Crews who install pipework in nuclear plants keep asking us for a machine that bevels the ends of pipe elbows on site, ready for automatic welding. Today the elbows go back to a workshop. I want a mobile NC elbow bevelling machine: wheel it in, plug it in, clamp an elbow, press a button. It has to take long-radius 90 degree elbows to ASME B16.9 in DN 50, 80, 100, 125 and 150 (60.3 to 168.3 mm across), many of them stainless and up to 40 kg. Bevels follow B16.25, 37.5 degrees with a 1.6 mm land, in walls up to 11 mm on the largest size. One fitter should be able to change sizes with hand tools, and the other sizes' tooling must travel with the machine.

Design for 1.5 kN at the cutting edge, 125 N m of cutting torque, feed forces of 3 kN along the pipe and 2 kN across it, and 15 kN of clamping. An elbow must stay gripped if the power fails. The site gives us 400 V three-phase on a 32 A lead. Keep our own machine to 4.5 kW, and give the crew two 16 A outlets for hand tools. It works indoors on concrete, with dust, chips and oil about. It must go through a 1.2 m opening, stay under 2.2 m long and 1.7 m high, and weigh no more than 900 kg. It will be pushed by hand and sometimes craned.

We'd build about 12 a year. It's a mid-priced special machine: cost matters, but not ahead of a good bevel. We're a small machine-building shop, so there's no money for moulds or casting patterns, and nobody here designs circuit boards.

---

**What the elbow asks of the machine**

The largest elbow has a bend radius of 229 mm and an outside radius of 84 mm. A cutting force of 1.5 kN at 84 mm is 126 N m, which agrees with the torque in the brief. The 3 kN feed is the hard case for the clamp. At the far side of the end face it turns the elbow about its centre of bend with 3 × (0.229 + 0.084) = 0.94 kN m.

**Decisions**

1. **The elbow stands still and the tool turns.** Spinning the elbow would swing its far end through a radius of √(229² + 84²) = 244 mm, with up to 40 kg out of balance. Instead a facing head of 224 mm turns in front of a fixed vice. The spindle axis lies 185 mm above the bed.

2. **One cabinet carries everything.** A separate control cabinet would be a second thing to wheel in and connect. The frame is 60 × 60 × 4 mm tube in S235. The hydraulic unit sits in the left bay, three drawers in the middle and the electrics on the right, behind a bulkhead and foam seals meant to keep out chips and oil. A 30 mm bed carries the vice and the head, so the cutting loads close through plate and not through the frame. Two windows under the vice plate take (230 × 540 + 105 × 400) × 30 mm³, or 39 kg, out of the bed.

3. **Curved saddles hold the elbow.** A straight V cannot follow a bend. Each size has its own pair of saddles with a 60 degree V groove along the bend. At 15 kN and a friction of 0.1, each flank bears 15 / (2 × (0.5 + 0.087)) = 12.8 kN. Four flanks then hold 4 × 0.1 × 12.8 × 0.229 = 1.17 kN m against the 0.94. The smaller sizes keep nearly the same ratio. The saddles are 7075 aluminium, hard anodised, so they leave no iron on stainless elbows. Each goes on a round and a diamond pin with two M12 screws. Four spare pairs lie in the two lower drawers. The stops catch these drawers' back walls at the top corners, 8.5 mm from the sides, and bend a strip about 11 mm wide. In 2 mm DC01 it could yield at 140 × 11 × 2² / (6 × 8.5) = 121 N, so the walls are 4 mm S235, which takes 235 × 11 × 4² / (6 × 8.5) = 811 N a corner.

4. **A self-locking screw closes both jaws.** It is Tr 24 × 5 with a right and a left thread, so the jaws meet on the centre. Its lead angle of 4.2 degrees is below the friction angle of about 7, so the grip stays without power. The two nuts ask 2 × 15 × 2.15 = 64.5 N m. By hand that is 64.5 / 0.197 = 327 N on the ratchet's grip for every elbow, so the ratchet is kept for setting up. A 50 cm³ hydraulic motor gives 67 N m at 105 bar.

5. **Seats hold the jaws straight.** The saddles grip 68 to 172 mm beside the screw. The smallest size therefore puts 15 × 172 / (2 × 140) = 9.2 kN sideways on each guide block. Rails and blocks lie in seats 3 mm deep, whose shoulders take this load. Tipping is worst with the largest size: 15 × 185 / (2 × 140) = 9.9 kN up or down on a block rated at 32.7 kN. The smallest size, with 7.7 kN of tipping on top of its side load, asks most of a block: 16.9 kN.

6. **The radial feed passes through the spindle.** A motor on the turning head would need slip rings in the chips. Instead a fixed servo turns a shaft inside the hollow spindle. When the shaft leads or lags the spindle, mitre gears turn a 12 × 4 ball screw in the head. A force of 2 kN needs 2,000 × 0.004 / 2π = 1.3 N m. The servo and its 3:1 reducer could give 5.7 N m, so a safety coupling lets go at 2.5 N m. The slide runs on bronze liners between adjustable bronze strips, with 40 mm of travel.

7. **The spindle motor sits above the spindle.** The feed shaft takes the place in line. Spur gears of 36 and 68 teeth, module 2.5, set the centres 130 mm apart. The box and the motor need 62 + 65 = 127 mm. The torque is 10 × 7 × 68/36 × 0.95 = 126 N m at 2,500 / 7 × 36/68 = 189 rpm. Two preloaded 30211 taper roller bearings carry the 42CrMo4 spindle.

8. **The whole headstock feeds axially.** It has 120 mm of travel on two size 20 rails with four blocks. The feed force at the top of the pipe acts 243 mm above the ball screw, which puts 3 × 243 / (2 × 171) = 2.1 kN on a block rated at 17.8 kN. The 400 W servo with its 5:1 worm box turns the ball screw, of 5 mm lead, with 5.4 N m. That is 6.8 kN before the screw's losses.

9. **A swinging arm sets the elbow's end.** It hangs on a portal over the head. The portal carries nothing else, so it is cut from 30 mm plate and weighs 19 kg; 75 mm plate would make it 49 kg. The heaviest elbow leans on the arm with 0.06 / 0.229 = 0.26 kN, which bends and twists the portal's leg by about 0.1 mm at the spindle axis, little beside a 1.6 mm land. Swung down, its face marks where the end belongs; stowed, it covers a switch. Spindle and feeds wait for that switch. At 100 mm, the length of the jaw switch, it would stand 72 mm out of the plate, so it is 50 mm long. Its thread runs through the plate's full thickness, and a lock nut holds it.

10. **Controls and hydraulics are bought.** These are the servo drives, motion controller, safety relay, touch panel and power pack. The stop button takes the drives' torque off and opens a valve that empties the accumulator. While the ratchet is on its square, a switch keeps the pump off.

**Cables and hoses**

- Leads from the headstock hang in loops to a split bush in the bed, then pass a second bush in the bulkhead.
- Console wires run down inside its post.
- Two hoses leave through a fixed plate at the back, so the rear panel comes off without disconnecting them.

**Making, at 12 a year**

- Skins and drawers: 2 and 1.5 mm DC01, with 4 mm S235 for the drawers' back walls, laser cut, folded where needed, powder-coated.
- Frame: sawn and welded. The frame's threads for the bed bolts are cut afterwards, so welding distortion does not move them.
- Bed, vice plate, slide parts, spindle box and gear case: plate or block, ground and milled. No patterns are needed.
- Dowel holes between large plates: drilled and reamed through both pieces while they are screwed together. The pieces stay a pair.
- Spindle and gears: turned. The gears are hobbed from quenched and tempered steel; journals and gear bores are ground.

**Assembly and service**

1. Weld and coat the frame; fit castors, feet, power pack, control plate and console post.
2. On the bare bed, build the vice, then the axial slide.
3. On a bench, put the gear wheel on the spindle, build both into the box, set the preload, and add motors and head.
4. Mount the headstock, then the portal, and lower the finished table onto the frame.
5. Add console, door, drawers and panels.

The spindle's gear motor comes off from outside with its pinion on. The front seal is changed with the spindle out.

**Check against the brief**

- Elbows DN 50 to 150: met. There are five saddle pairs, and the tool reaches radii from 20 to 90 mm by resetting it in its post.
- Bevel in an 11 mm wall: reach met; the land's evenness is to be tested on trial elbows. B16.9 lets the wall run 12.5 % thin, which could take 1.4 mm off the land, so a way to measure each end or bore it true first has to be worked out. The bevel is (11 − 1.6) × tan 37.5° = 7.2 mm long, and the tip stands 10 mm ahead of its post.
- 40 kg elbow: met. Its weight turns it with 0.4 × 0.146 = 0.06 kN m, the opposite way to the feed, and the grip holds far more.
- Size change by hand: met, with two screws a saddle. The spare pairs travel in the drawers.
- Cutting torque: to be tested. 126 against 125 N m leaves almost nothing for the drag of seals and bearings; the motor's short peak is the only margin. Unless that drag stays under 0.6 N m, the reducer must change: 8:1 would give 144 N m at 165 rpm.
- Feed forces: 3 kN along the pipe met; 2 kN across it to be tested under full cutting load, since the slide's friction is not in the 1.3 N m.
- 15 kN clamp: to be tested. 67 against 64.5 N m leaves under 4 %, and bearing friction is not in it. The relief valve is already at its top, so if the test falls short, the motor must grow; 80 cm³ would give 107 N m.
- Grip during the cut: to be tested, since it rests on a friction of 0.1. Below about 0.08 the elbow slips, and the grooves would need a surface that grips better.
- Grip without power: to be tested under vibration; at rest the screw's angles hold it.
- 4.5 kW: to be tested in a full cut. The feeds then take only 1.3 N m at 189 rpm and, at 0.3 mm a turn, 3 kN at 1 mm/s, together 0.03 kW. Spindle, feeds, pump and 24 V supply add up to 2.6 + 0.03 + 0.75 + 0.12 = 3.5 kW, which leaves 1 kW for losses.
- Hand-tool outlets: two of 16 A are fitted, but full use of both beside the machine is missed. At a power factor of 0.7 the machine takes 4,500 / (√3 × 400 × 0.7) = 9.3 A, which leaves (32 − 9.3) / 2 = 11.4 A for each; a 2 kW grinder at 230 V draws 8.7 A. Both at full load take the whole 32 A lead and leave nothing for the machine; the site's breaker then trips. They are also drawn for 400 V, which that grinder does not fit. Two 230 V outlets on a phase each would need only 9.3 + 16 = 25.3 A; the buyer must say which voltage the crews' tools take.
- Size: met, at 1.92 m long (limit 2.2), under 1 m wide (opening 1.2) and 1.52 m high (limit 1.7), with leads unplugged.
- 900 kg: missed. The estimate is about 983 kg with spare saddles, still to be weighed. At least 83 kg must come out of the bed, vice plate and deck; how thin these can go without spoiling the bevel has to be worked out. Four castors of 500 kg and four lifting rings of 1.1 t carry it. Pushing it by hand is to be tested.
- Dust and chips in the control bay: to be tested.
- Cost: not costed.

Weak spots: the turning head has no guard, only interlocks, and a site's risk assessment cannot replace one. This need is missed. It must get a hinged guard whose switch lets spindle and feeds run only while it is shut; its weight adds to the 83 kg. To be worked out are an opening that lets all five sizes of elbow through and still keeps hands out, a swing that clears the jaws and the stop arm, and a way for the switch's lead, since the bush in the bed has none free. The tool slide's play depends on liners ground to size on each slide. If the tool drawers' back walls gave way at the stops, a full drawer could drop on the fitter's feet, so their top corners are still to be tried with a hard pull.

**Open points**

The model below does not have the guard or the lighter bed, vice plate and deck yet. Its release waits for these, for the land, reducer, vice motor and outlets to be settled, and for the hard pull on the drawers.

design.py (build123d, millimetres) builds the pieces and their assembly, and ends with product, the parts list, where each made piece names the folder of its shop programs. Its other words: bodies: what moves as one, the first standing still; joins: how the copies of a body hold; joints: a tree, each at 0 in the pose drawn; after: joints that move first; holds_by: the pair that keeps a setting, or hand, or load; lifts_off: kept on by its weight, or free to be pulled out; loose: taken away before the rest moves; stops: copies that meet at the end of a range; couples: gears, screws, belts and cables; cables: drawn only; order: each copy with the way it comes from, and how far; show: about six seconds of the product at work; comes_out: pulls right out; carries: the load of its use; yearly: how many are made in a year; spec: the ratings, loads, sizes and flows of such a product; drives: what moves each axis; tools: tool points with their payload; unit: two parts of one bought reducer or screw; tolerances: datums, sizes and fits that matter, by piece. Part 1 of 6:

FILE: design.py
"""Mobile NC elbow bevelling machine for elbows to 168.3: self-centring vice, facing head with a radial slide, axial slide."""
import functools
import math

from build123d import *


# ---- Cabinet: x from its left end, y from its middle plane, z from the floor
CAB_L, CAB_W, CAB_BOTTOM, CAB_TOP, SKIN = 1800, 720, 70, 815, 2
TUBE, TUBE_WALL, TUBE_R = 60, 4, 6  # welded frame
FRAME_BOTTOM, DECK_T = 100, 12
FRAME_TOP = CAB_TOP - DECK_T
FRAME_L, FRAME_Y = CAB_L - 2 * SKIN, CAB_W / 2 - SKIN - TUBE / 2
POST_L, CROSS_L = FRAME_TOP - FRAME_BOTTOM - 2 * TUBE, 2 * FRAME_Y - TUBE
LOW_Z, HIGH_Z, MID_Z = FRAME_BOTTOM + TUBE / 2, FRAME_TOP - TUBE / 2, (FRAME_BOTTOM + FRAME_TOP) / 2
DRAWER_X, DRAWER_BAY = 653, 180
BAYS = [SKIN + TUBE / 2, DRAWER_X - (DRAWER_BAY + TUBE) / 2, DRAWER_X + (DRAWER_BAY + TUBE) / 2, 1230, CAB_L - SKIN - TUBE / 2]
POST_HOLES, CROSS_HOLES = (-230, 230), (-240, 0, 240)  # rivet nuts for the panels; the spare holes vent the tubes for welding
RIVET_NUTS, RIVET_HEAD_T, PANEL_HOLE = {6: (9, 13, 12.2, 6.5), 8: (11, 16, 13.9, 8)}, 1.5, 8  # hole, head, length as set, thread length
REAR_Y, END_X = CAB_W / 2 + RIVET_HEAD_T, CAB_L + RIVET_HEAD_T  # the two loose panels sit on the heads of the rivet nuts
CASTOR_X, CASTOR_Y, CASTOR_H, CASTOR_WHEEL, CASTOR_TRAIL = (61, CAB_L - 61), 270, 90, 65, 30
CASTOR_HOLES = [(x, y) for x in (-40, 40) for y in (-30, 30)]
FOOT_X, FOOT_PAD_T = (620, CAB_L - 620), 20
VENT_X, VENT_L, VENT_W, VENT_Z, VENT_PITCH, VENTS = 277, 268, 7, 374, 29, 10
GAUGE_X, GAUGE_Z, GAUGE_D = 273, 705, 63
GAUGE_HOLES = [(36 * math.cos(math.radians(a)), 36 * math.sin(math.radians(a))) for a in (30, 150, 270)]
NAME_PLATE, NAME_PLATE_AT = (315, 190, 1), (132, 667)
DRAWER_W, DRAWER_GAP, HANDLE_PITCH = 188, 2, 140
CHIP_FRONT, TOOL_FRONT = (546, 781, 706), [(305, 494, 429), (113, 302, 237)]  # bottom, top and handle height
BOX_W, BOX_L, BOX_H, BOX_T, BOX_Z = 174, 680, 125, 1.5, (606, 358, 166)  # drawer boxes
BACK_WALL = 4  # thickness of a drawer's back, which the out-stops catch near its top corners
RUNNER_H, RUNNER_LIP = BOX_H + 2 + 2 * SKIN, 20
MAGNET, MAGNET_GAP = (20, 5, 10), 0.3  # keeps a drawer shut with about 16 N while the machine is wheeled
OUT_STOP = (230, 13)  # nuts under the runners' upper lips catch the back wall of a tool drawer
PUSH_Z, PUSH_PITCH, PUSH_H, PUSH_HOLES = 600, 150, 100, (-97, 97)
DOOR_W, DOOR_H, DOOR_T, DOOR_FLANGE, DOOR_LAP, DOOR_X = 570, 560, 1.5, 12, 20, END_X + 14  # door of the control bay
HINGE_D, HINGE_L, HINGE_PIN, HINGE_PITCH, LOCK_CAM, LOCK_GRIP = 12, 60, 7, 400, 35, 16.2
LOCK_AT, HINGE_AT = (DOOR_W / 2 - DOOR_LAP - LOCK_CAM + 8, 0), (END_X + HINGE_D / 2, (DOOR_W + HINGE_D) / 2)
FAN_AT, OUTLET_AT, FAN_D, FILTER_T, FAN_HOLES = (0, -160), (0, 160), 114, 12, [(x, y) for x in (-52.5, 52.5) for y in (-52.5, 52.5)]  # on the door
TAPE_W, TAPE_T, DOOR_TAPE_T, TAPE_IN = 12, 2, 13, 8  # foam seals, TAPE_IN from the frame's openings; the door's is 18 high when free, and is drawn as the shut door squeezes it, by 30 %
PACK_AT, PACK_HOLES, FLOOR_T = (280, 0), [(x, y) for x in (-165, 165) for y in (-110, 110)], 6
DUMP_VALVE, FLOW_REGULATOR = ((128, 110, 233), 36, 50), ((92, 110, 233), 22, 25)  # place, diameter and length of two cartridges in the pack's valve block
HOSE_HOLES, HOSE_Z, GROMMET_HOLE, HOSE_MARGIN = (391, 441), 660, 25.5, 38
BULKHEAD_X, BULKHEAD_T = BAYS[3] + 8, 1.5  # shuts the control bay off from chips and oil

# ---- Bed and vice
BED_X0, BED_X1, BED_W, BED_T = -15, 1255, 730, 30
BED_Z = CAB_TOP + BED_T
BED_BOLTS = [(x, s * y) for x, y in ((88, FRAME_Y), (BAYS[3], 235)) for s in (-1, 1)]
RINGS = [(x, s * y) for x, y in ((36, 302), (1218, 325)) for s in (-1, 1)]
CHIP_X0, CHIP_X1, CHIP_W = 590, 716, 280  # chip opening over the top drawer
CHUTE_L, CHUTE_LIP, CHUTE_H, CHUTE_HOLES = 300, 30, 75, (-110, 110)
LOOM_AT, LOOM_SLOT = (1090, 250), (140, 44)  # cable way through the bed
LOOM_PITCH, LOOM_ROW, LOOM_CABLES, BAY_CABLES = 14, 9, (7, 8, 7, 11, 4, 4, 4, 4), (5, 4, 4, 3, 5, 9)
BED_WINDOWS, BED_EDGE_HOLE = [(195, 425, 540), (20, 125, 400)], (1175, 10)  # x from and to, width; the windows lie under the vice plate
TABLE_X1, TABLE_T, NOTCH_X, NOTCH_Y, NOTCH_R = 582, 40, 110, 245, 60
TABLE_Z = BED_Z + TABLE_T
TABLE_SCREWS = [(x, y) for x in (160, 460) for y in (-210, 210)]  # from below
TABLE_DOWEL_Y = 300  # reamed from above through the vice plate into the bed; each vice rail covers one hole
SLOT_X, SLOT_H, SLOT_DEEP, SLOT_R = 184, 16, 15, 40
REST_AT = (12, 20)
VICE_X, VICE_Z, VICE_LEAD, VICE_D, VICE_JOURNAL, VICE_SQUARE = 416, 907, 5, 24, 16, 12
VICE_END = BED_W / 2 - 2  # the front journal floats in its bush
THRUST_D, THRUST_OD, THRUST_T, THRUST_NUT, DRIVE_END = 17, 30, 9, (24, 29, 13), 15  # two 51103 bearings, preloaded on the rear support by an M17 x 1 nut
VICE_RAIL_X, VICE_RAIL_L = 132, 690
RAIL_25 = dict(w=23, h=22, waist=16.6, hole=7, head=11, sink=9, top=40, gap=5.5, wide=48, long=104, steel=78, along=50, across=35, thread=6, deep=8)
RAIL_20 = dict(w=20, h=17.5, waist=14.4, hole=6, head=9.5, sink=8.5, top=30, gap=4.6, wide=44, long=77, steel=50, along=36, across=32, thread=5, deep=6)
RAIL_PITCH = 60
GUIDE_SEAT, SEAT_PLAY = 3, 0.1  # the saddles grip beside the screw: rails and blocks lie in seats, whose shoulders take the jaws' turning moment
VICE_RAIL_Z = TABLE_Z - GUIDE_SEAT
JAW_W, JAW_FOOT_T, JAW_IN, JAW_OUT, JAW_BLOCKS = 320, 22, 18, 272, (75, 215)
JAW_Z = TABLE_Z + RAIL_25["top"]
JAW_CHANNEL, JAW_SINK = 200, 11  # the foot's underside is relieved between its seats, over the screw and the jaw switch
JAW_FACE, JAW_T, JAW_H, UPRIGHT_W, JAW_CORNER = 120, 20, 248, 312, 52
UPRIGHT_Z = JAW_Z + JAW_FOOT_T
GUSSET_X, GUSSET_T, GUSSET_H, GUSSET_TOP, GUSSET_BASE, GUSSET_TOE = 98, 15, 216, 35, 112, 35
VICE_NUT_Y, VICE_NUT_L, VICE_NUT_HOLES = 235, 60, [(x, y) for x in (-22, 22) for y in (-18, 18)]
VICE_NUT_DOWELS, JAW_OPEN = [(-22, 0), (22, 0)], 78  # the dowels carry the clamping force, in holes reamed through the foot into the nut
JAW_STOP = (VICE_X + 22, VICE_NUT_Y + VICE_NUT_L / 2 + JAW_OPEN + 9)
SUPPORT_W, SUPPORT_T, SUPPORT_Z0, SUPPORT_Z1, SUPPORT_SCREW_Z, SUPPORT_SCREWS = 322, 20, 826, 881, 862, (-120, -60, 60, 120)
BEVEL_BOX, ORBIT_HOLES, ORBIT_PORT, SPACER_T = (64, 52), [(x, y) for x in (-24, 24) for y in (-24, 24)], (-130, -60, 32), 24  # hydraulic motor behind the table
VICE_KEY = (BED_W / 2 + SUPPORT_T + SPACER_T + BEVEL_BOX[1] / 2, 40)  # middle and length
LEVER_ANGLE, LEVER_L, GRIP_L, SOCKET_L = -19, 250, 105, 28
RATCHET_SWITCH, VICE_GLAND = (-20, 1.5, 30), (335, -260)  # an M8 switch beside the screw sees the ratchet's head; its lead leaves through the table
SPINDLE_Z = 1030
ELBOWS = {150: (168.3, 229), 125: (141.3, 190), 100: (114.3, 152), 80: (88.9, 114), 50: (60.3, 76)}  # long-radius 90 degree elbows (ASME B16.9) by DN: diameter, radius of bend
ELBOW_END, ELBOW_WALL, (ELBOW_D, ELBOW_R) = 640, 11, ELBOWS[150]  # an elbow stands with its far end up
BEVEL_ANGLE, LAND = 37.5, 1.6  # ASME B16.25
SADDLE_ANGLE, SADDLE_SPAN, SADDLE_V, ROOT_GAP, RIB_T, RIB_END = 43, 25, 60, 4, 10, 18  # the V's round root clears the elbow by ROOT_GAP; RIB_T is a rib's top
SADDLE_BASE, SADDLE_SEAT, SADDLE_SLOT, SADDLE_HOLES, SADDLE_PINS, PIN_DEEP = 16, 9, 26, (-4.6, 4.6), (-24, 24), 14  # every size goes on the same two screws and two locating pins
PIN_L, PIN_SHANK, PIN_HEAD, PIN_NECK, PIN_LAND, PIN_FLATS = 24, 10.02, 9.97, (9, PIN_DEEP + 1), 3, 30  # one pin is round and one a diamond, so that the saddles change by hand
GRIPPED, OVERRUN = 6, 12  # the jaws' travel at which each pair of saddles grips its elbow, and at which the far jaw's foot uncovers the jaw switch
JAW_SWITCH = (VICE_GLAND[0], JAW_OUT - OVERRUN)
STORED, STORE_FIRST, STORE_PITCH = [(125, 50), (100, 80)], 85, 166  # the spare saddles lie in the two tool drawers
SPARE_HOLES = [(-44, 153), (12, 188), (-8, 93)]  # for other fixtures

# ---- Portal
PORTAL_X, PORTAL_T, PORTAL_W, WINDOW_W, WINDOW_TOP, BEAM_TOP, PORTAL_CORNER = 672, 30, 456, 356, 1222, 1258, 45
CROWN_W, CROWN_TOP, EAR_W, EAR_Z = 156, 1312, 580, (955, 1125)
PORTAL_SCREWS = [(PORTAL_X + PORTAL_T / 2, s * ((PORTAL_W + WINDOW_W) / 4 + y)) for y in (-12, 12) for s in (-1, 1)]  # from below, two side by side in each leg
ARM_AT, ARM_L, ARM_TAIL, ARM_W, ARM_STOWED, ARM_SHOULDER, ARM_PLAY = (195, SPINDLE_Z), 175, 68, 24, 32, 20, 0.2  # the elbow's end stop swings on the far leg
ARM_PIN, ARM_SWITCH = [(ARM_AT[0] + r * math.cos(math.radians(a)), ARM_AT[1] + r * math.sin(math.radians(a)))
                       for r, a in (((ARM_W + 10) / 2 / math.sin(math.radians(ARM_STOWED / 2)), ARM_STOWED / 2), (90, ARM_STOWED))]  # one pin ends the swing both ways
SWITCH_L, SWITCH_THREAD, SWITCH_CLEAR, SWITCH_GAP = 100, 20, 12.5, 1.5  # M12 x 1 inductive switches, threaded from end to end
ARM_SWITCH_L = 50  # a short one suits the portal's plate

# ---- Axial slide (Z)
Z_FORWARD, Z_BACK, Z_LEAD, Z_SCREW_Z = 15, 105, 5, 871
BOX_X0, BOX_X1 = 790, 1045  # ends of the spindle box and its slide plate
BASE_X0, RISER_X1, BASE_X1, BASE_W, BASE_T, RISER_W, RISER_H, RISER_Y = 760, 1100, 1160, 304, 28, 60, 49, 120
BASE_Z = BED_Z + RISER_H + BASE_T
BASE_SCREW_X, BASE_SCREW_Y, BASE_DOWEL_X = (810, 1050), 128, 930  # the dowels' holes are reamed from above through rail plate and riser into the bed
Z_RAIL_X, Z_RAIL_Y, Z_RAIL_L, Z_BLOCKS = 963, 85, 390, (832, 1003)
SLIDE_Z, SLIDE_T, SLIDE_Y = BASE_Z + RAIL_20["top"], 16, (-112, 132)
BRACKET_X, BRACKET_L, BRACKET_W, BRACKET_LOW = 900, 42, 60, 23
BRACKET_HOLES = [(BRACKET_X + x, y) for x in (10, 32) for y in (-18, 18)]
Z_NUT_HOLES = [(23.5 * math.cos(math.radians(a)), 23.5 * math.sin(math.radians(a))) for a in (0, 45, 135, 180, 225, 315)]  # DIN 69051 flange, 20 x 5
LIMITS, LIMIT_HOLES = [(BOX_X0 - Z_FORWARD + 5, 122), (BOX_X1 + Z_BACK - 7, 122)], [(-5, 18), (5, 18)]  # the slide plate covers them 5 or more before its stops
END_BLOCK_X, END_BLOCK_L, END_BLOCK_W, END_BLOCK_H, END_BLOCK_Y = 1170, 30, 100, 75, 38
Z_BEARING_X = END_BLOCK_X + 8
Z_COLLAR, Z_NUT, TUBE_NIP = 5, (22, 25, 8), 0.5  # the nut stands clear of the block; the tube's flange stands off it, so that its spigot nips the outer rings
TUBE_X = END_BLOCK_X + END_BLOCK_L + TUBE_NIP
TUBE_HOLES = [(y, z) for y in (-26, 26) for z in (-18, 18)]
Z_GEAR_X, Z_GEAR_L, WORM_UP, WORM_SPIGOT, WORM_BORE, WORM_HUB = 1418, 71, 40, 60, 18, 3.5  # NMRV 040 pattern
Z_KEY_X = Z_GEAR_X + Z_GEAR_L / 2
Z_GEAR_HOLES = [(37.5 * math.cos(math.radians(a)), 37.5 * math.sin(math.radians(a))) for a in (45, 135, 225, 315)]

# ---- Spindle box and gears: stations along x
BOX_WIDE, BOX_HIGH, BORE = 200, 2 * (SPINDLE_Z - SLIDE_Z - SLIDE_T), 100
BOX_SCREWS, BOX_DOWELS = [(x, y) for x in Z_BLOCKS for y in (-82, 82)], [(935, -82), (935, 82)]
BOX_END_HOLES = [(y, z) for y in (-66, 66) for z in (-45, 45)]
INDEX_X = 880  # index switch
MODULE, WHEEL_TEETH, PINION_TEETH, BACKLASH, GEAR_X, GEAR_W = 2.5, 68, 36, 0.2, 739, 28
PINION_BORE, PINION_KEYWAY, WHEEL_KEYWAY, KEYWAY_R = 25, (8, 3.3), (16, 4.3), 0.5  # DIN 6885
MOTOR_UP = MODULE * (WHEEL_TEETH + PINION_TEETH) / 2
COVER_X, CASE_X, CASE_WALL = 712, 724, 14
CASE_OUTLINE = [(55, -103), (103, -55), (103, 62), (62, 120, 12), (62, 190)]
COVER_HOLES, COVER_DOWELS = [(s * y, z) for y, z in ((71, -71), (83, 60), (54, 160)) for s in (-1, 1)], [(-92, -42), (92, -42)]
REDUCER_HOLES = [(65 * math.cos(math.radians(a)), 65 * math.sin(math.radians(a))) for a in (45, 135, 225, 315)]
REDUCER_PILOT, REDUCER_FLANGE, PINION_WAY = 110, 15, 104  # the gear motor comes off from outside, with its pinion on
PLUG_X, RING_SEAT = 750, 6
TAPER_T, TAPER_B, TAPER_C, JOURNAL = 22.75, 21, 18, 55  # 30211
JOURNAL_FIT, WHEEL_BORE, PILOT_PLAY = JOURNAL + 0.02, 56, 0.1  # m5 under the cones
FRONT_CONE_X, REAR_CUP_X = 792, 1000
FRONT_CUP_X = FRONT_CONE_X + TAPER_T
NOSE_X, NOSE_D, NOSE_T, SPINDLE_X1 = 697, 100, 13, 1058
NOSE_HOLES = [(y, z) for y in (-35, 35) for z in (-22, 22)]
NOSE_DOWEL, THREAD_X, SEAL_LANDS = (0, 38), (1022, 1035), (70, 50)
WHEEL_SEAT = (GEAR_X + 21, 36)  # middle and length of the wheel's keyseat
FEED_BEARINGS, FEED_D, FEED_BAR, FEED_X0, FEED_X1 = (704, 1046), 17, 20, 685, 1085  # 6003 bearings
FEED_SEATS, FEED_FLOAT, COUPLING_X, COUPLING_L = (34.98, 35.02), 1, 1062, 57  # the front outer ring is pressed (N7), the rear one floats (G7)
CAP_T, X_GEAR_X, X_GEAR_L, X_MOTOR_L = 26, 1125, 80, 178
X_GEAR_HOLES = [(35 * math.cos(math.radians(a)), 35 * math.sin(math.radians(a))) for a in (45, 135, 225, 315)]
REDUCER_L, ADAPTER_L, MOTOR_L = 115, 70, 205

# ---- Head and radial slide (X): r is measured upward from the spindle's axis
HEAD_D, RIM_X, RIM_W, FACE_X, HEAD_X1 = 224, 634, 7, 645, 701
X_TRAVEL, X_LEAD, X_SCREW_X = 20, 4, 673  # each way from the middle
WAY_W, WAY_DEEP, WAY_PLAY, TOOL_SLIDE_L, TOOL_SLIDE_W, STRIP_T, STRIP_W, STRIP_L = 90, 10, 0.06, 144, 70, 6, 30, 162
WAY_X = FACE_X + WAY_DEEP
LINER_T, LINER_W, LINER_L, LINER_SLOT = 2, 20, 124, 3  # the slide runs on two bronze liners
WAY_FLOOR, LINER_Y = WAY_DEEP + LINER_T, (WAY_W - LINER_W - 1) / 2
GIB_T, GIB_ROOM, GIB_GAP, GIB_SCREWS, GIB_THREAD = 4, 0.5, 14, (-44, 44), 16  # each guide strip has a gib, which two set screws in the head push against the slide
STRIP_NIPPLE, SLIDE_NIPPLE, WIPER = (WAY_W + GIB_T) / 2, (21, -18), (8, 0.5)  # grease for the ways, and for the mitre gears, bearings and ball screw; the felt as squeezed
STRIP_Y, STRIP_HOLES = 56, (-66, -22, 22, 66)
STRIP_SCREWS = [(s * STRIP_Y, r) for s in (-1, 1) for r in STRIP_HOLES]
HOOD_R = TOOL_SLIDE_L / 2 - X_TRAVEL - 2
POCKET_W, POCKET_R, POCKET_X = 48, (-66, 102), 691
MITRE_M, MITRE_TEETH, MITRE_FACE, MITRE_BACK, MITRE_PIN = 1.5, 20, 6, 28, 23
X_BLOCK_R, X_BLOCK_L, X_BLOCK_Y, X_BLOCK_FRONT, X_DOWEL_Y = -46, 17, 17, -14, 9.5
NEEDLE_D, NEEDLE_OD, NEEDLE_WASHER, NEEDLE_CAGE, NEEDLE_T = 8, 21, 1, 2, 5.75  # two AXK 0821 axial needle bearings, whose play the lock nut sets
X_PROUD, X_SHIM, X_BUSH = 0.5, 0.5, (10, 6)  # the bearings stand proud of the block; a bush between them takes the mitre gear's side load
X_SEAT = (NEEDLE_OD + 0.5, NEEDLE_T - X_PROUD)
HOLDER_R, HOLDER_L, HOLDER_Y, HOLDER_HOLE_R, HOLDER_DOWEL_R, X_NUT_Y = 41, 26, 15, 48, 60, 16
POST_BLOCK, TOOL, TOOL_SEAT = (-34, 14, -22, 28, 34), 20, 6  # tool post: y from and to, r from and to, height; 20 x 20 shank
TOOL_WINDOW = (TOOL + 0.5, TOOL + 0.2)  # closed all round, so that the feed force can't tilt the shank out
POST_BLOCK_HOLES, TOOL_SCREWS, BRIDGE_SCREWS = [(y, r) for y in (-27, 7) for r in (-15, 21)], (-4, 10), [(-TOOL / 2, r) for r in (-12, 18)]
POST_DOWELS, HOLDER_DOWELS = [(y, 3) for y in (-27, 7)], [(s * HOLDER_Y, HOLDER_DOWEL_R) for s in (-1, 1)]  # they carry the cutting and feed forces
DOWEL_POSITION = 0.02  # zone for the dowel holes of the screw block and the nut holder, and of their mates
TOOL_R, TOOL_NOSE, TOOL_CRANK = 70, 18, 12  # slid inward in its post, the tool reaches down to a radius of 20
TIP_Z = -TOOL_SEAT - TOOL - TOOL_NOSE

# ---- Console, post and connectors
POST_AT, COLUMN, COLUMN_FOOT, COLUMN_HOLES, COLUMN_TOP, PLATE_T = (1585, -205), 120, 180, [(x, y) for x in (-74, 74) for y in (-74, 74)], 915, 12
CONSOLE_ANGLE, CONSOLE_W, CONSOLE_H, CONSOLE_D, CONSOLE_Z0, FRAME_T = 65, 520, 448, 140, 1070, 3
RIM_BAR = 12  # raised rim round the console's face
NECK_D, NECK_BORE, COLLAR_D, COLLAR_H, NECK_HOLES = 136, 90, 150, 42, [(x, y) for x in (-42, 42) for y in (-42, 42)]
PANEL_W, PANEL_H, PANEL_T, PANEL_R, PANEL_LAP, LEDGE_T = 448, 382, 3, 14, 14, 4
CLAMP_PLATE, CLAMP_PLATE_T, CONSOLE_HOLE = 124, 6, 70  # stiffens the floor of the console
PANEL_HOLES = [(x, y) for x in (-PANEL_W / 2 + 7, PANEL_W / 2 - 7) for y in (-PANEL_H / 2 + 16, 0, PANEL_H / 2 - 16)]
SCREEN_V, SCREEN_CUT, SCREEN_HOLES = 80, (216, 120), [(x, y) for x in (-117, 117) for y in (-60, 60)]
BUTTON_HOLE, BUTTON_PITCH, ROWS, SIDE_U, SIDE_V = 22.5, 74, (-74, -152), 178, (119, 44)  # IEC 60947-5-1 cut-outs
UPPER, LOWER = [[((k - 2.5) * BUTTON_PITCH, v) for k in range(6)] for v in ROWS]
DEVICES = {"button": [UPPER[0], UPPER[2], UPPER[3], LOWER[1], LOWER[2]], "selector": [UPPER[1], UPPER[4], UPPER[5], LOWER[0], LOWER[4], LOWER[5]], "stop": [LOWER[3]],
           "key": [(-SIDE_U, SIDE_V[1])], "white": [(-SIDE_U, SIDE_V[0])], "red": [(SIDE_U, SIDE_V[0])], "blue": [(SIDE_U, SIDE_V[1])]}
SOCKETS_AT, SOCKET_BOX, SOCKET_Z, SOCKET_EARS, PLUG_L, CONNECTOR_L = (1737, -105), (84, 110, 265), (1036, 956, 876), (-51, 51), 120, 135
Z_GLANDS, FEED_GLAND = [(1535, -85), (1535, -45)], (1712, SOCKETS_AT[1])  # M20 glands for the axial motor's leads, and under the socket box

# ---- Control bay: places on the mounting plate are (y, z)
MOUNT_X, MOUNT_T, MOUNT_W, MOUNT_Z, MOUNT_Y, CARRIER_Z = BAYS[3] + TUBE / 2, 5, 560, (180, 730), 262, (200, 710)
UNITS = {"Spindle drive": ((-200, 580), (100, 190, 180)), "Radial drive": ((-90, 590), (50, 160, 150)), "Axial drive": ((-10, 590), (50, 160, 150)),
         "Controller": ((110, 590), (130, 120, 80)), "Mains filter": ((-190, 272), (70, 80, 90)), "Brake resistor": ((-60, 272), (60, 80, 40))}  # place; width, height, depth
DIN_Z, DIN_L, DIN_HOLES = 400, 500, (-240, 240)
MODULES = {"Main breaker": (-195, (54, 85, 75)), "Contactor": (-125, (45, 80, 90)), "Second contactor": (-70, (45, 80, 90)), "Pump starter": (-10, (45, 90, 95)),
           "Safety relay": (45, (23, 100, 110)), "Power supply": (100, (40, 120, 110)), "Terminals": (180, (80, 55, 45))}
LOOM_HOLE = ((235, 600), (44, 130))

PITCH = {3: 0.5, 4: 0.7, 5: 0.8, 6: 1, 8: 1.25, 10: 1.5, 12: 1.75, 16: 2}
CLEAR = {3: 3.4, 4: 4.5, 5: 5.5, 6: 6.6, 8: 9, 10: 11, 12: 13.5}
SINK = {5: 10, 6: 11, 8: 15, 10: 18, 12: 20}
LEAD_IN = 0.8
UP, DOWN, RIGHT, LEFT, BACK, FRONT = (0, 0, 1), (0, 0, -1), (1, 0, 0), (-1, 0, 0), (0, 1, 0), (0, -1, 0)
ON_BASE, HANGING = (Align.CENTER, Align.CENTER, Align.MIN), (Align.CENTER, Align.CENTER, Align.MAX)
CUT = Mode.SUBTRACT


# ================================================================ Features shared by the pieces
def facing(point, way):
    """A place at the point, whose z points the given way."""
    return Location(Plane(origin=tuple(point), z_dir=tuple(way)))


def block(x0, x1, y0, y1, z0, z1, mode=Mode.ADD):
    with Locations(((x0 + x1) / 2, (y0 + y1) / 2, (z0 + z1) / 2)):
        Box(abs(x1 - x0), abs(y1 - y0), abs(z1 - z0), mode=mode)


def boss(spots, way, d, length, mode=Mode.ADD):
    with Locations(*[facing(s, way) for s in spots]):
        Cylinder(d / 2, length, align=ON_BASE, mode=mode)


def drill(spots, way, d, depth):
    boss(spots, way, d, depth, CUT)


def clearance(spots, way, m, depth, sink=0):
    """Holes for screws of size m, counterbored to the depth sink."""
    drill(spots, way, CLEAR[m], depth)
    if sink:
        drill(spots, way, SINK[m], sink)


def blind_tap(spots, way, m, depth):
    """Threads to the depth; the tap drill goes two pitches further."""
    drill(spots, way, m, depth)
    drill(spots, way, round(m - PITCH[m], 2), depth + 2 * PITCH[m])


def seat(spot, way, d, depth):
    """A bore with its lead-in."""
    drill([spot], way, d, depth)
    with Locations(facing(spot, way)):
        Cone(d / 2 + LEAD_IN, d / 2, LEAD_IN, align=ON_BASE, mode=CUT)


def switch_seat(spot, way, depth):
    """A through hole for an M12 x 1 switch, tapped at its far end."""
    drill([spot], way, SWITCH_CLEAR, depth - SWITCH_THREAD)
    drill([spot], way, 12, depth)


def level(spots, z):
    return [(x, y, z) for x, y in spots]


def moved(spots, origin):
    return [(origin[0] + x, origin[1] + y) for x, y in spots]


def both_sides(half):
    """A closed outline from its right half, given from the bottom up."""
    return half + [(-p[0], *p[1:]) for p in reversed(half)]


def outline(corners, plane=Plane.XY):
    """A sketch through the corners (x, y) or (x, y, radius)."""
    area = sum(a[0] * b[1] - a[1] * b[0] for a, b in zip(corners, corners[1:] + corners[:1]))
    with BuildSketch() as sketch:
        Polygon(*[c[:2] for c in (corners if area > 0 else corners[::-1])], align=None)
        for c in corners:
            if len(c) > 2:
                fillet(sketch.vertices().sort_by_distance((c[0], c[1], 0))[0], c[2])
    return plane * sketch.sketch


def octagon(side, corner, plane=Plane.XY):
    a, b = side / 2, side / 2 - corner
    return outline(both_sides([(b, -a), (a, -b), (a, b), (b, a)]), plane)


def stepped(outside, inside=(), start=0, edge=LEAD_IN):
    """Half section of a turned piece: steps (diameter, end z) outside and inside, every outer corner chamfered."""
    def side(steps, sign):
        points, z = [], start
        for k, (d, end) in enumerate(steps):
            rise = [(d - steps[j][0]) * sign / 2 if 0 <= j < len(steps) else 99 for j in (k - 1, k + 1)]
            a, b = [min(edge, h / 2) if h > 0 else 0 for h in rise]
            points += [(d / 2 - sign * a, z), (d / 2, z + a)] if a else [(d / 2, z)]
            points += [(d / 2, end - b), (d / 2 - sign * b, end)] if b else [(d / 2, end)]
            z = end
        return points
    core = side(inside, -1) if inside else [(0, start), (0, outside[-1][1])]
    return outline(side(outside, 1) + core[::-1], Plane.XZ)


def keyseat(centre, way, along, width, length, depth):
    """A round-ended seat for a parallel key (DIN 6885 A)."""
    with BuildSketch(Plane(origin=centre, x_dir=along, z_dir=way)) as slot:
        SlotOverall(length, width)
    extrude(slot.sketch, amount=depth, mode=CUT)


def fold(length, width, t, flanges):
    """Sheet on z = 0 with flanges {side: height} folded up inside length x width, inner radius t; sides are 0, 90, 180 and 270 degrees from +x."""
    half = {0: length / 2, 90: width / 2, 180: length / 2, 270: width / 2}
    flat = {a: half[a] - 2 * t * (a in flanges) for a in half}
    block(-flat[180], flat[0], -flat[270], flat[90], 0, t)
    for a, height in flanges.items():
        sides = [(a + 90) % 360, (a + 270) % 360]
        plane = Plane.XZ.rotated((0, 0, a))
        with BuildSketch(plane.offset(-flat[sides[0]])) as bend:
            with Locations((flat[a], 2 * t)):
                Circle(2 * t)
                Circle(t, mode=CUT)
                Rectangle(2 * t, 2 * t, align=(Align.MIN, Align.MAX), mode=Mode.INTERSECT)
        extrude(bend.sketch, amount=flat[sides[0]] + flat[sides[1]])
        reach = [half[s] - (t + 0.2) * (s in flanges) for s in sides]
        leg = outline([(half[a] - t, 2 * t), (half[a], 2 * t), (half[a], height), (half[a] - t, height)], plane.offset(-reach[0]))
        extrude(leg, amount=sum(reach))


def flank_angle(teeth, module, radius, backlash):
    """Half the angle that a 20 degree involute tooth fills at the radius."""
    pitch, alpha = module * teeth / 2, math.radians(20)
    here = math.acos(min(pitch * math.cos(alpha) / radius, 1))
    return (math.pi * module / 2 - backlash) / (2 * pitch) + math.tan(alpha) - alpha - math.tan(here) + here


def spur_teeth(teeth):
    pitch = MODULE * teeth / 2
    root, tip = pitch - 1.25 * MODULE, pitch + MODULE
    radii = [root + (tip - root) * k / 4 for k in range(5)]
    polar = lambda r, a: (r * math.cos(a), r * math.sin(a))
    with BuildSketch() as sketch:
        with BuildLine():
            for k in range(teeth):
                a, step = 2 * math.pi * k / teeth, 2 * math.pi / teeth
                rising, falling = [[polar(r, a + s * flank_angle(teeth, MODULE, r, BACKLASH / 2)) for r in radii] for s in (-1, 1)]
                Spline(*rising)
                ThreePointArc(rising[-1], polar(tip, a), falling[-1])
                Spline(*falling[::-1])
                ThreePointArc(falling[0], polar(root, a + step / 2), polar(root, a + step - flank_angle(teeth, MODULE, root, BACKLASH / 2)))
        make_face()
    return sketch.sketch


def rail_holes(length):
    count = int((length - 16) // RAIL_PITCH) + 1
    return [(k - (count - 1) / 2) * RAIL_PITCH for k in range(count)]


def block_holes(size):
    return [(a * size["along"] / 2, b * size["across"] / 2) for a in (-1, 1) for b in (-1, 1)]


def on_elbow(angle, radius=ELBOW_R):
    """(x, z) of a point in the elbow's plane, by its angle from the end that is cut."""
    return ELBOW_END - radius * math.sin(math.radians(angle)), SPINDLE_Z + ELBOW_R - radius * math.cos(math.radians(angle))


def saddle_section(size):
    """Half the groove's mouth, the radius of its root and the ribs' height, which put an elbow of this size on the spindle's axis."""
    r, centre, half = ELBOWS[size][0] / 2, JAW_FACE - GRIPPED, math.radians(SADDLE_V / 2)
    height = round(centre - r * math.sin(half) + 3)
    return (r - (centre - height) * math.sin(half)) / math.cos(half), round(r - ROOT_GAP), height


def saddle_plan(size):
    """For the far saddle of a size: its centre of bend, and its base from and to in x and y."""
    bend, w, a = ELBOWS[size][1], saddle_section(size)[0] + RIB_T, math.radians(SADDLE_ANGLE)
    x, y, reach = (ELBOW_R - bend) * math.sin(a), ELBOW_R - (ELBOW_R - bend) * math.cos(a), (bend + w) * math.tan(math.radians(SADDLE_SPAN / 2))
    return (x, y), [round(v) for v in (min(x - reach - 2, -32), x + reach + 2, min(y - bend - w - 2, SADDLE_PINS[0] - 10), y - 0.95 * (bend - w) + 2)]


VICE_RAIL_HOLES = [(VICE_X + s * VICE_RAIL_X, y) for s in (-1, 1) for y in rail_holes(VICE_RAIL_L)]
TABLE_DOWELS = [(VICE_X + s * VICE_RAIL_X, s * TABLE_DOWEL_Y) for s in (-1, 1)]
JAW_HOLES = [(s * VICE_RAIL_X + b, y + a) for s in (-1, 1) for y in JAW_BLOCKS for a, b in block_holes(RAIL_25)]
Z_RAIL_HOLES = [(Z_RAIL_X + x, s * Z_RAIL_Y) for s in (-1, 1) for x in rail_holes(Z_RAIL_L)]
SLIDE_HOLES = [(x + a, s * Z_RAIL_Y + b) for s in (-1, 1) for x in Z_BLOCKS for a, b in block_holes(RAIL_20)]
BASE_SCREWS = [(x, s * BASE_SCREW_Y) for s in (-1, 1) for x in BASE_SCREW_X]
BASE_DOWELS = [(BASE_DOWEL_X, s * BASE_SCREW_Y) for s in (-1, 1)]
END_BLOCK_SCREWS = [(END_BLOCK_X + END_BLOCK_L / 2, s * END_BLOCK_Y) for s in (-1, 1)]
CHUTE_SCREWS = [(x, y) for x in (CHIP_X0 - CHUTE_LIP + 10, CHIP_X1 + CHUTE_LIP - 10) for y in CHUTE_HOLES]
SADDLE_SCREWS = [on_elbow(SADDLE_ANGLE + a) for a in SADDLE_HOLES]
SADDLE_DOWELS = [on_elbow(SADDLE_ANGLE, ELBOW_R + r) for r in SADDLE_PINS]
PIN_LINE = (math.sin(math.radians(SADDLE_ANGLE)), 0, math.cos(math.radians(SADDLE_ANGLE)))
SHOULDER = Vector(-(CASE_OUTLINE[2][0] + CASE_OUTLINE[3][0]) / 2, (CASE_OUTLINE[2][1] + CASE_OUTLINE[3][1]) / 2, PLUG_X - CASE_X)
SHOULDER_OUT = Vector(CASE_OUTLINE[2][1] - CASE_OUTLINE[3][1], CASE_OUTLINE[2][0] - CASE_OUTLINE[3][0], 0).normalized()


def unit_holes(name):
    return [(0, s * (UNITS[name][1][1] / 2 + 7)) for s in (-1, 1)]


# ================================================================ Frame and skins
def tube(length, side=TUBE):
    with BuildSketch(Plane.XY.offset(-length / 2)) as section:
        RectangleRounded(side, side, TUBE_R)
        RectangleRounded(side - 2 * TUBE_WALL, side - 2 * TUBE_WALL, TUBE_R - TUBE_WALL, mode=CUT)
    extrude(section.sketch, amount=length)


def make_top_rail():
    with BuildPart() as part:
        tube(FRAME_L)
    return part.part


def make_bottom_rail():
    with BuildPart() as part:
        tube(FRAME_L)
        drill([(0, -TUBE / 2, x - CAB_L / 2) for x in FOOT_X], BACK, 18, TUBE_WALL)  # the levelling studs wind up into the tube
    return part.part


def make_frame_post():
    with BuildPart() as part:
        tube(POST_L)
        drill([(0, TUBE / 2, z) for z in POST_HOLES], FRONT, RIVET_NUTS[6][0], TUBE_WALL)
    return part.part


def make_end_post():
    with BuildPart() as part:
        tube(POST_L)
        drill([(0, TUBE / 2, z) for z in POST_HOLES], FRONT, RIVET_NUTS[6][0], TUBE_WALL)
        drill([(TUBE / 2, 0, PUSH_Z - MID_Z + z) for z in PUSH_HOLES], LEFT, RIVET_NUTS[8][0], TUBE_WALL)
    return part.part


def make_cross_rail():
    with BuildPart() as part:
        tube(CROSS_L)
        drill([(TUBE / 2, 0, z) for z in CROSS_HOLES], LEFT, RIVET_NUTS[6][0], TUBE_WALL)
    return part.part


def pad(length, width, t, holes, m):
    extrude(outline(both_sides([(length / 2, -width / 2, 6), (length / 2, width / 2, 6)])), amount=t)
    drill(level(holes, t), DOWN, m, t)


def make_castor_pad():
    with BuildPart() as part:
        pad(110, 95, FRAME_BOTTOM - CASTOR_H, CASTOR_HOLES, 8)
    return part.part


def make_foot_pad():
    with BuildPart() as part:
        pad(80, 46, FOOT_PAD_T, [(0, 0)], 16)
    return part.part


def make_bed_pad():
    with BuildPart() as part:
        pad(80, 46, DECK_T, [(0, 0)], 10)
    return part.part


def make_plate_carrier():
    with BuildPart() as part:
        Box(CROSS_L, 40, 10, align=ON_BASE)
        drill([(s * MOUNT_Y, 0, 0) for s in (-1, 1)], UP, 8, 10)
    return part.part


def make_pump_floor():
    with BuildPart() as part:
        pad(BAYS[1] - BAYS[0] + 20, CROSS_L - 16, FLOOR_T, moved(PACK_HOLES, (PACK_AT[0] - (BAYS[0] + BAYS[1]) / 2, PACK_AT[1])), 6)
    return part.part


def make_cable_floor():
    """It laps onto the rails all round; its seams and the bulkhead's are sealed before coating."""
    x, y = (BAYS[4] - BAYS[3] - TUBE - 1) / 2, (CROSS_L - 1) / 2
    with BuildPart() as part:
        extrude(outline(both_sides([(x, -y - 16), (x, -y), (x + 40, -y), (x + 40, y), (x, y), (x, y + 16)])), amount=SKIN)
    return part.part


def make_bulkhead():
    with BuildPart() as part:
        with BuildSketch():
            with Locations((0, FRAME_BOTTOM + TUBE + SKIN)):
                Rectangle(CROSS_L, POST_L - SKIN, align=(Align.CENTER, Align.MIN))
            with Locations(LOOM_HOLE[0]):
                SlotOverall(*LOOM_SLOT, rotation=90, mode=CUT)
        extrude(amount=BULKHEAD_T)
    return part.part


def make_deck():
    with BuildPart() as part:
        block(BAYS[3] - TUBE / 2, CAB_L - SKIN, SKIN - CAB_W / 2, CAB_W / 2 - SKIN, 0, DECK_T)
        drill(level(BED_BOLTS[2:], 0), UP, 10, DECK_T)
        drill(level(moved(COLUMN_HOLES, POST_AT), 0), UP, 10, DECK_T)
        drill(level(moved([(x, 0) for x in SOCKET_EARS], SOCKETS_AT), 0), UP, 6, DECK_T)
        drill([(*POST_AT, 0)], UP, 80, DECK_T)
        drill(level(Z_GLANDS + [FEED_GLAND], 0), UP, 20, DECK_T)  # M20 x 1.5
    return part.part


def make_front_skin():
    with BuildPart() as part:
        with BuildSketch():
            with Locations((0, CAB_BOTTOM)):
                Rectangle(CAB_L, CAB_TOP - CAB_BOTTOM, align=Align.MIN)
            with Locations(*[(VENT_X, VENT_Z + k * VENT_PITCH) for k in range(VENTS)]):
                SlotOverall(VENT_L, VENT_W, mode=CUT)
            for z0, z1 in (CHIP_FRONT[:2], (TOOL_FRONT[1][0], TOOL_FRONT[0][1])):
                with Locations((DRAWER_X, (z0 + z1) / 2)):
                    RectangleRounded(DRAWER_W + 2 * DRAWER_GAP, z1 - z0 + 2 * DRAWER_GAP, 4, mode=CUT)
            with Locations((GAUGE_X, GAUGE_Z)):
                Circle(GAUGE_D / 2 + 0.5, mode=CUT)
        extrude(amount=SKIN)
        clearance(level(moved(GAUGE_HOLES, (GAUGE_X, GAUGE_Z)), 0), UP, 3, SKIN)
    return part.part


def make_left_skin():
    with BuildPart() as part:
        block(SKIN - CAB_W / 2, CAB_W / 2 - SKIN, CAB_BOTTOM, CAB_TOP, 0, SKIN)
    return part.part


def make_name_plate():
    with BuildPart() as part:
        with BuildSketch():
            RectangleRounded(*NAME_PLATE[:2], 4)
        extrude(amount=NAME_PLATE[2])
    return part.part


def make_rear_panel():
    with BuildPart() as part:
        with BuildSketch():
            with Locations((0, CAB_BOTTOM)):
                Rectangle(CAB_L, CAB_TOP - CAB_BOTTOM - 1, align=Align.MIN)
            with Locations(*[(VENT_X, VENT_Z - 150 + k * VENT_PITCH) for k in range(VENTS)]):
                SlotOverall(VENT_L, VENT_W, mode=CUT)
            with Locations((sum(HOSE_HOLES) / 2, HOSE_Z - HOSE_MARGIN - 2)):  # open to the top, so that the panel comes off past the hoses
                RectangleRounded(HOSE_HOLES[1] - HOSE_HOLES[0] + 2 * HOSE_MARGIN + 4, CAB_TOP, 8, align=(Align.CENTER, Align.MIN), mode=CUT)
        extrude(amount=SKIN)
        drill([(x, MID_Z + z, 0) for x in BAYS for z in POST_HOLES], UP, PANEL_HOLE, SKIN)
    return part.part


def make_hose_plate():
    left, right, low = HOSE_HOLES[0] - HOSE_MARGIN, HOSE_HOLES[1] + HOSE_MARGIN, HOSE_Z - HOSE_MARGIN
    with BuildPart() as part:
        extrude(outline([(left, low, 6), (right, low, 6), (right, CAB_TOP - 1), (left, CAB_TOP - 1)]), amount=SKIN)
        drill([(x, HOSE_Z, 0) for x in HOSE_HOLES], UP, GROMMET_HOLE, SKIN)
    return part.part


def make_end_panel():
    with BuildPart() as part:
        with BuildSketch():
            with Locations((0, CAB_BOTTOM)):
                Rectangle(CAB_W - 2 * SKIN - 1, CAB_TOP - CAB_BOTTOM, align=(Align.CENTER, Align.MIN))
            with Locations((0, MID_Z)):
                RectangleRounded(DOOR_W - 2 * DOOR_LAP, DOOR_H - 2 * DOOR_LAP, 6, mode=CUT)
        extrude(amount=SKIN)
        drill([(y, z, 0) for y in CROSS_HOLES for z in (LOW_Z, HIGH_Z)], UP, PANEL_HOLE, SKIN)
        clearance([(s * FRAME_Y, PUSH_Z + z, 0) for s in (-1, 1) for z in PUSH_HOLES], UP, 8, SKIN)
    return part.part


RUNNER_FOLD = (CAB_W - 2 * SKIN, RUNNER_H, SKIN, {90: RUNNER_LIP, 270: RUNNER_LIP})
DRAWER_FOLD = (BOX_W, BOX_L - BACK_WALL, BOX_T, {0: BOX_H, 180: BOX_H})
CHUTE_FOLD = (CHUTE_LIP, CHUTE_L, BOX_T, {0: CHUTE_H})
CONSOLE_FOLD = (CONSOLE_W, CONSOLE_H, SKIN, {a: CONSOLE_D - FRAME_T for a in (0, 180, 90, 270)})
DOOR_FOLD = (DOOR_W, DOOR_H, DOOR_T, {a: DOOR_FLANGE for a in (0, 180, 90, 270)})


def make_door():
    with BuildPart() as part:
        fold(*DOOR_FOLD)
        drill(level([FAN_AT, OUTLET_AT], 0), UP, FAN_D, DOOR_T)
        clearance(level(moved(FAN_HOLES, FAN_AT) + moved(FAN_HOLES, OUTLET_AT), 0), UP, 4, DOOR_T)
        with BuildSketch():
            with Locations(LOCK_AT):  # cut-out for a 19 mm cam lock
                Circle(19.2 / 2)
                Rectangle(20, 16.2, mode=Mode.INTERSECT)
        extrude(amount=DOOR_T, mode=CUT)
    return part.part


def make_drawer_runner():
    with BuildPart() as part:
        fold(*RUNNER_FOLD)
        clearance([(s * OUT_STOP[0], RUNNER_H / 2, OUT_STOP[1]) for s in (-1, 1)], FRONT, 5, SKIN)
    return part.part


def make_drawer_box():
    with BuildPart() as part:
        fold(*DRAWER_FOLD)
    return part.part


def make_drawer_back():  # welded to the floor and both sides, so that it bears the out-stop
    with BuildPart() as part:
        extrude(outline(both_sides([(BOX_W / 2, 0, 2 * BOX_T), (BOX_W / 2, BOX_H)])), amount=BACK_WALL)
    return part.part


def drawer_front(z0, z1, handle):
    extrude(outline(both_sides([(DRAWER_W / 2, z0 - handle, 3), (DRAWER_W / 2, z1 - handle, 3)])), amount=SKIN)
    clearance([(s * HANDLE_PITCH / 2, 0, 0) for s in (-1, 1)], UP, 6, SKIN)


def make_chip_drawer_front():
    with BuildPart() as part:
        drawer_front(*CHIP_FRONT)
    return part.part


def make_tool_drawer_front():
    with BuildPart() as part:
        drawer_front(*TOOL_FRONT[0])
    return part.part


def make_chute_side():
    with BuildPart() as part:
        fold(*CHUTE_FOLD)
        clearance([(10 - CHUTE_LIP / 2, y, 0) for y in CHUTE_HOLES], UP, 5, BOX_T)
    return part.part


def make_mounting_plate():
    with BuildPart() as part:
        with BuildSketch():
            with Locations((0, sum(MOUNT_Z) / 2)):
                RectangleRounded(MOUNT_W, MOUNT_Z[1] - MOUNT_Z[0], 5)
            with Locations(LOOM_HOLE[0]):
                RectangleRounded(*LOOM_HOLE[1], 12, mode=CUT)
        extrude(amount=MOUNT_T)
        clearance([(s * MOUNT_Y, z, 0) for s in (-1, 1) for z in CARRIER_Z], UP, 8, MOUNT_T)
        drill(level([p for name in UNITS for p in moved(unit_holes(name), UNITS[name][0])] + [(y, DIN_Z) for y in DIN_HOLES], 0), UP, 5, MOUNT_T)
    return part.part


# ================================================================ Bed, vice and portal
def make_bed():
    with BuildPart() as part:
        with BuildSketch():
            with Locations(((BED_X0 + BED_X1) / 2, 0)):
                RectangleRounded(BED_X1 - BED_X0, BED_W, 4)
            with Locations(((CHIP_X0 + CHIP_X1) / 2, 0)):
                RectangleRounded(CHIP_X1 - CHIP_X0, CHIP_W, 15, mode=CUT)
            with Locations(LOOM_AT):
                SlotOverall(*LOOM_SLOT, mode=CUT)
            for x0, x1, width in BED_WINDOWS:
                with Locations(((x0 + x1) / 2, 0)):
                    RectangleRounded(x1 - x0, width, 15, mode=CUT)
        extrude(amount=BED_T)
        blind_tap([(BED_EDGE_HOLE[0], -BED_W / 2, BED_EDGE_HOLE[1])], BACK, 8, 12)
        clearance(level(BED_BOLTS, BED_T), DOWN, 10, BED_T)
        clearance(level(TABLE_SCREWS + PORTAL_SCREWS, BED_T), DOWN, 12, BED_T)
        drill(level(RINGS, BED_T), DOWN, 16, BED_T)
        blind_tap(level(BASE_SCREWS + END_BLOCK_SCREWS, BED_T), DOWN, 10, 18)
        drill(level(TABLE_DOWELS + BASE_DOWELS, BED_T), DOWN, 10, 16)
        blind_tap(level(CHUTE_SCREWS, 0), UP, 5, 11)
    return part.part

def make_vice_plate():
    y = BED_W / 2
    half = [(TABLE_X1, y, 4), (NOTCH_X, y, 4), (NOTCH_X, NOTCH_Y, NOTCH_R), (BED_X0, NOTCH_Y, 4)]
    with BuildPart() as part:
        extrude(outline(half + [(x, -v, r) for x, v, r in reversed(half)]), amount=TABLE_T)
        boss([(SLOT_X, SLOT_DEEP - SLOT_R - y, (TABLE_T - SLOT_H) / 2)], UP, 2 * SLOT_R, SLOT_H, CUT)  # slot for a pry bar
        with Locations(*[(VICE_X + s * VICE_RAIL_X, 0, TABLE_T) for s in (-1, 1)]):
            Box(RAIL_25["w"] + SEAT_PLAY, BED_W, GUIDE_SEAT, align=HANGING, mode=CUT)
        drill(level(VICE_RAIL_HOLES, TABLE_T - GUIDE_SEAT), DOWN, 6, 15)
        drill(level(VICE_RAIL_HOLES, TABLE_T), DOWN, 5, TABLE_T)
        blind_tap(level([REST_AT], TABLE_T), DOWN, 8, 14)
        blind_tap([(JAW_STOP[0], s * JAW_STOP[1], TABLE_T) for s in (-1, 1)], DOWN, 12, 20)
        blind_tap(level(TABLE_SCREWS, 0), UP, 12, 24)
        drill(level(TABLE_DOWELS, 0), UP, 10, TABLE_T)
        switch_seat((*JAW_SWITCH, TABLE_T), DOWN, TABLE_T)
        drill([(*VICE_GLAND, TABLE_T)], DOWN, 12, 10)  # M12 x 1.5
        drill([(*VICE_GLAND, TABLE_T)], DOWN, 10.5, TABLE_T)
        for s in (-1, 1):
            blind_tap([(VICE_X + x, s * y, SUPPORT_SCREW_Z - BED_Z) for x in SUPPORT_SCREWS], (0, -s, 0), 10, 19)
    return part.part


def support(hump, top, flare, journal):
    low, high, w = SUPPORT_Z0 - VICE_Z, SUPPORT_Z1 - VICE_Z, SUPPORT_W / 2
    extrude(outline(both_sides([(w, low, 3), (w, high, 3), (hump + flare, high, 14), (hump, top, 12)])), amount=SUPPORT_T)
    clearance([(x, SUPPORT_SCREW_Z - VICE_Z, SUPPORT_T) for x in SUPPORT_SCREWS], DOWN, 10, SUPPORT_T, sink=11)
    drill([(0, 0, 0)], UP, journal + 2, SUPPORT_T)


def make_front_support():
    with BuildPart() as part:
        support(32, 19, 24, VICE_JOURNAL)
        drill([(RATCHET_SWITCH[0], 0, 0)], UP, 8, SUPPORT_T)  # M8 x 1
    return part.part


def make_rear_support():
    with BuildPart() as part:
        support(34, 34, 22, THRUST_D)
        drill([(0, 0, 0)], UP, THRUST_OD + 1, THRUST_T)
        drill(level(ORBIT_HOLES, 0), UP, 6, SUPPORT_T)
    return part.part


def make_motor_spacer():
    """Covers the outer thrust bearing and its nut, and carries the vice motor."""
    with BuildPart() as part:
        with BuildSketch():
            RectangleRounded(BEVEL_BOX[0], BEVEL_BOX[0], 8)
            Circle(THRUST_OD / 2 + 2, mode=CUT)
        extrude(amount=SPACER_T)
        clearance(level(ORBIT_HOLES, 0), UP, 6, SPACER_T)
    return part.part


def make_jaw_foot():
    """The nut hangs from z = 0, the channel's floor; the blocks lie in a seat on each side of it."""
    low = -2 * GUIDE_SEAT
    with BuildPart() as part:
        extrude(outline(both_sides([(JAW_W / 2, JAW_IN, 2), (JAW_W / 2, JAW_OUT, 2)]), Plane.XY.offset(low)), amount=JAW_FOOT_T - low)
        block(-JAW_CHANNEL / 2, JAW_CHANNEL / 2, JAW_IN, JAW_OUT, low, 0, CUT)
        with Locations(*[(s * VICE_RAIL_X, (JAW_IN + JAW_OUT) / 2, low) for s in (-1, 1)]):
            Box(RAIL_25["wide"] + SEAT_PLAY, JAW_OUT - JAW_IN, GUIDE_SEAT, align=ON_BASE, mode=CUT)
        clearance(level(JAW_HOLES, JAW_FOOT_T), DOWN, 6, JAW_FOOT_T + GUIDE_SEAT, sink=JAW_SINK)
        clearance(level(moved(VICE_NUT_HOLES, (0, VICE_NUT_Y)), JAW_FOOT_T), DOWN, 8, JAW_FOOT_T, sink=9)
        drill(level(moved(VICE_NUT_DOWELS, (0, VICE_NUT_Y)), JAW_FOOT_T), DOWN, 10, JAW_FOOT_T)
    return part.part


def make_jaw_upright(far=False):
    """The saddle's dowels stand in blind holes of the inner face."""
    w = UPRIGHT_W / 2
    with BuildPart() as part:
        extrude(outline(both_sides([(w, 0), (w, JAW_H - JAW_CORNER), (w - JAW_CORNER, JAW_H)])), amount=JAW_T)
        drill(level(moved(SADDLE_SCREWS, (-VICE_X, -UPRIGHT_Z)) + SPARE_HOLES, JAW_T), DOWN, 12, JAW_T)
        drill(level(moved(SADDLE_DOWELS, (-VICE_X, -UPRIGHT_Z)), JAW_T * far), DOWN if far else UP, 10, PIN_DEEP)
    return part.part


def make_jaw_gusset():
    with BuildPart() as part:
        extrude(outline([(0, 0), (GUSSET_BASE, 0), (GUSSET_BASE, GUSSET_TOE), (GUSSET_TOP, GUSSET_H), (0, GUSSET_H)]), amount=GUSSET_T)
    return part.part
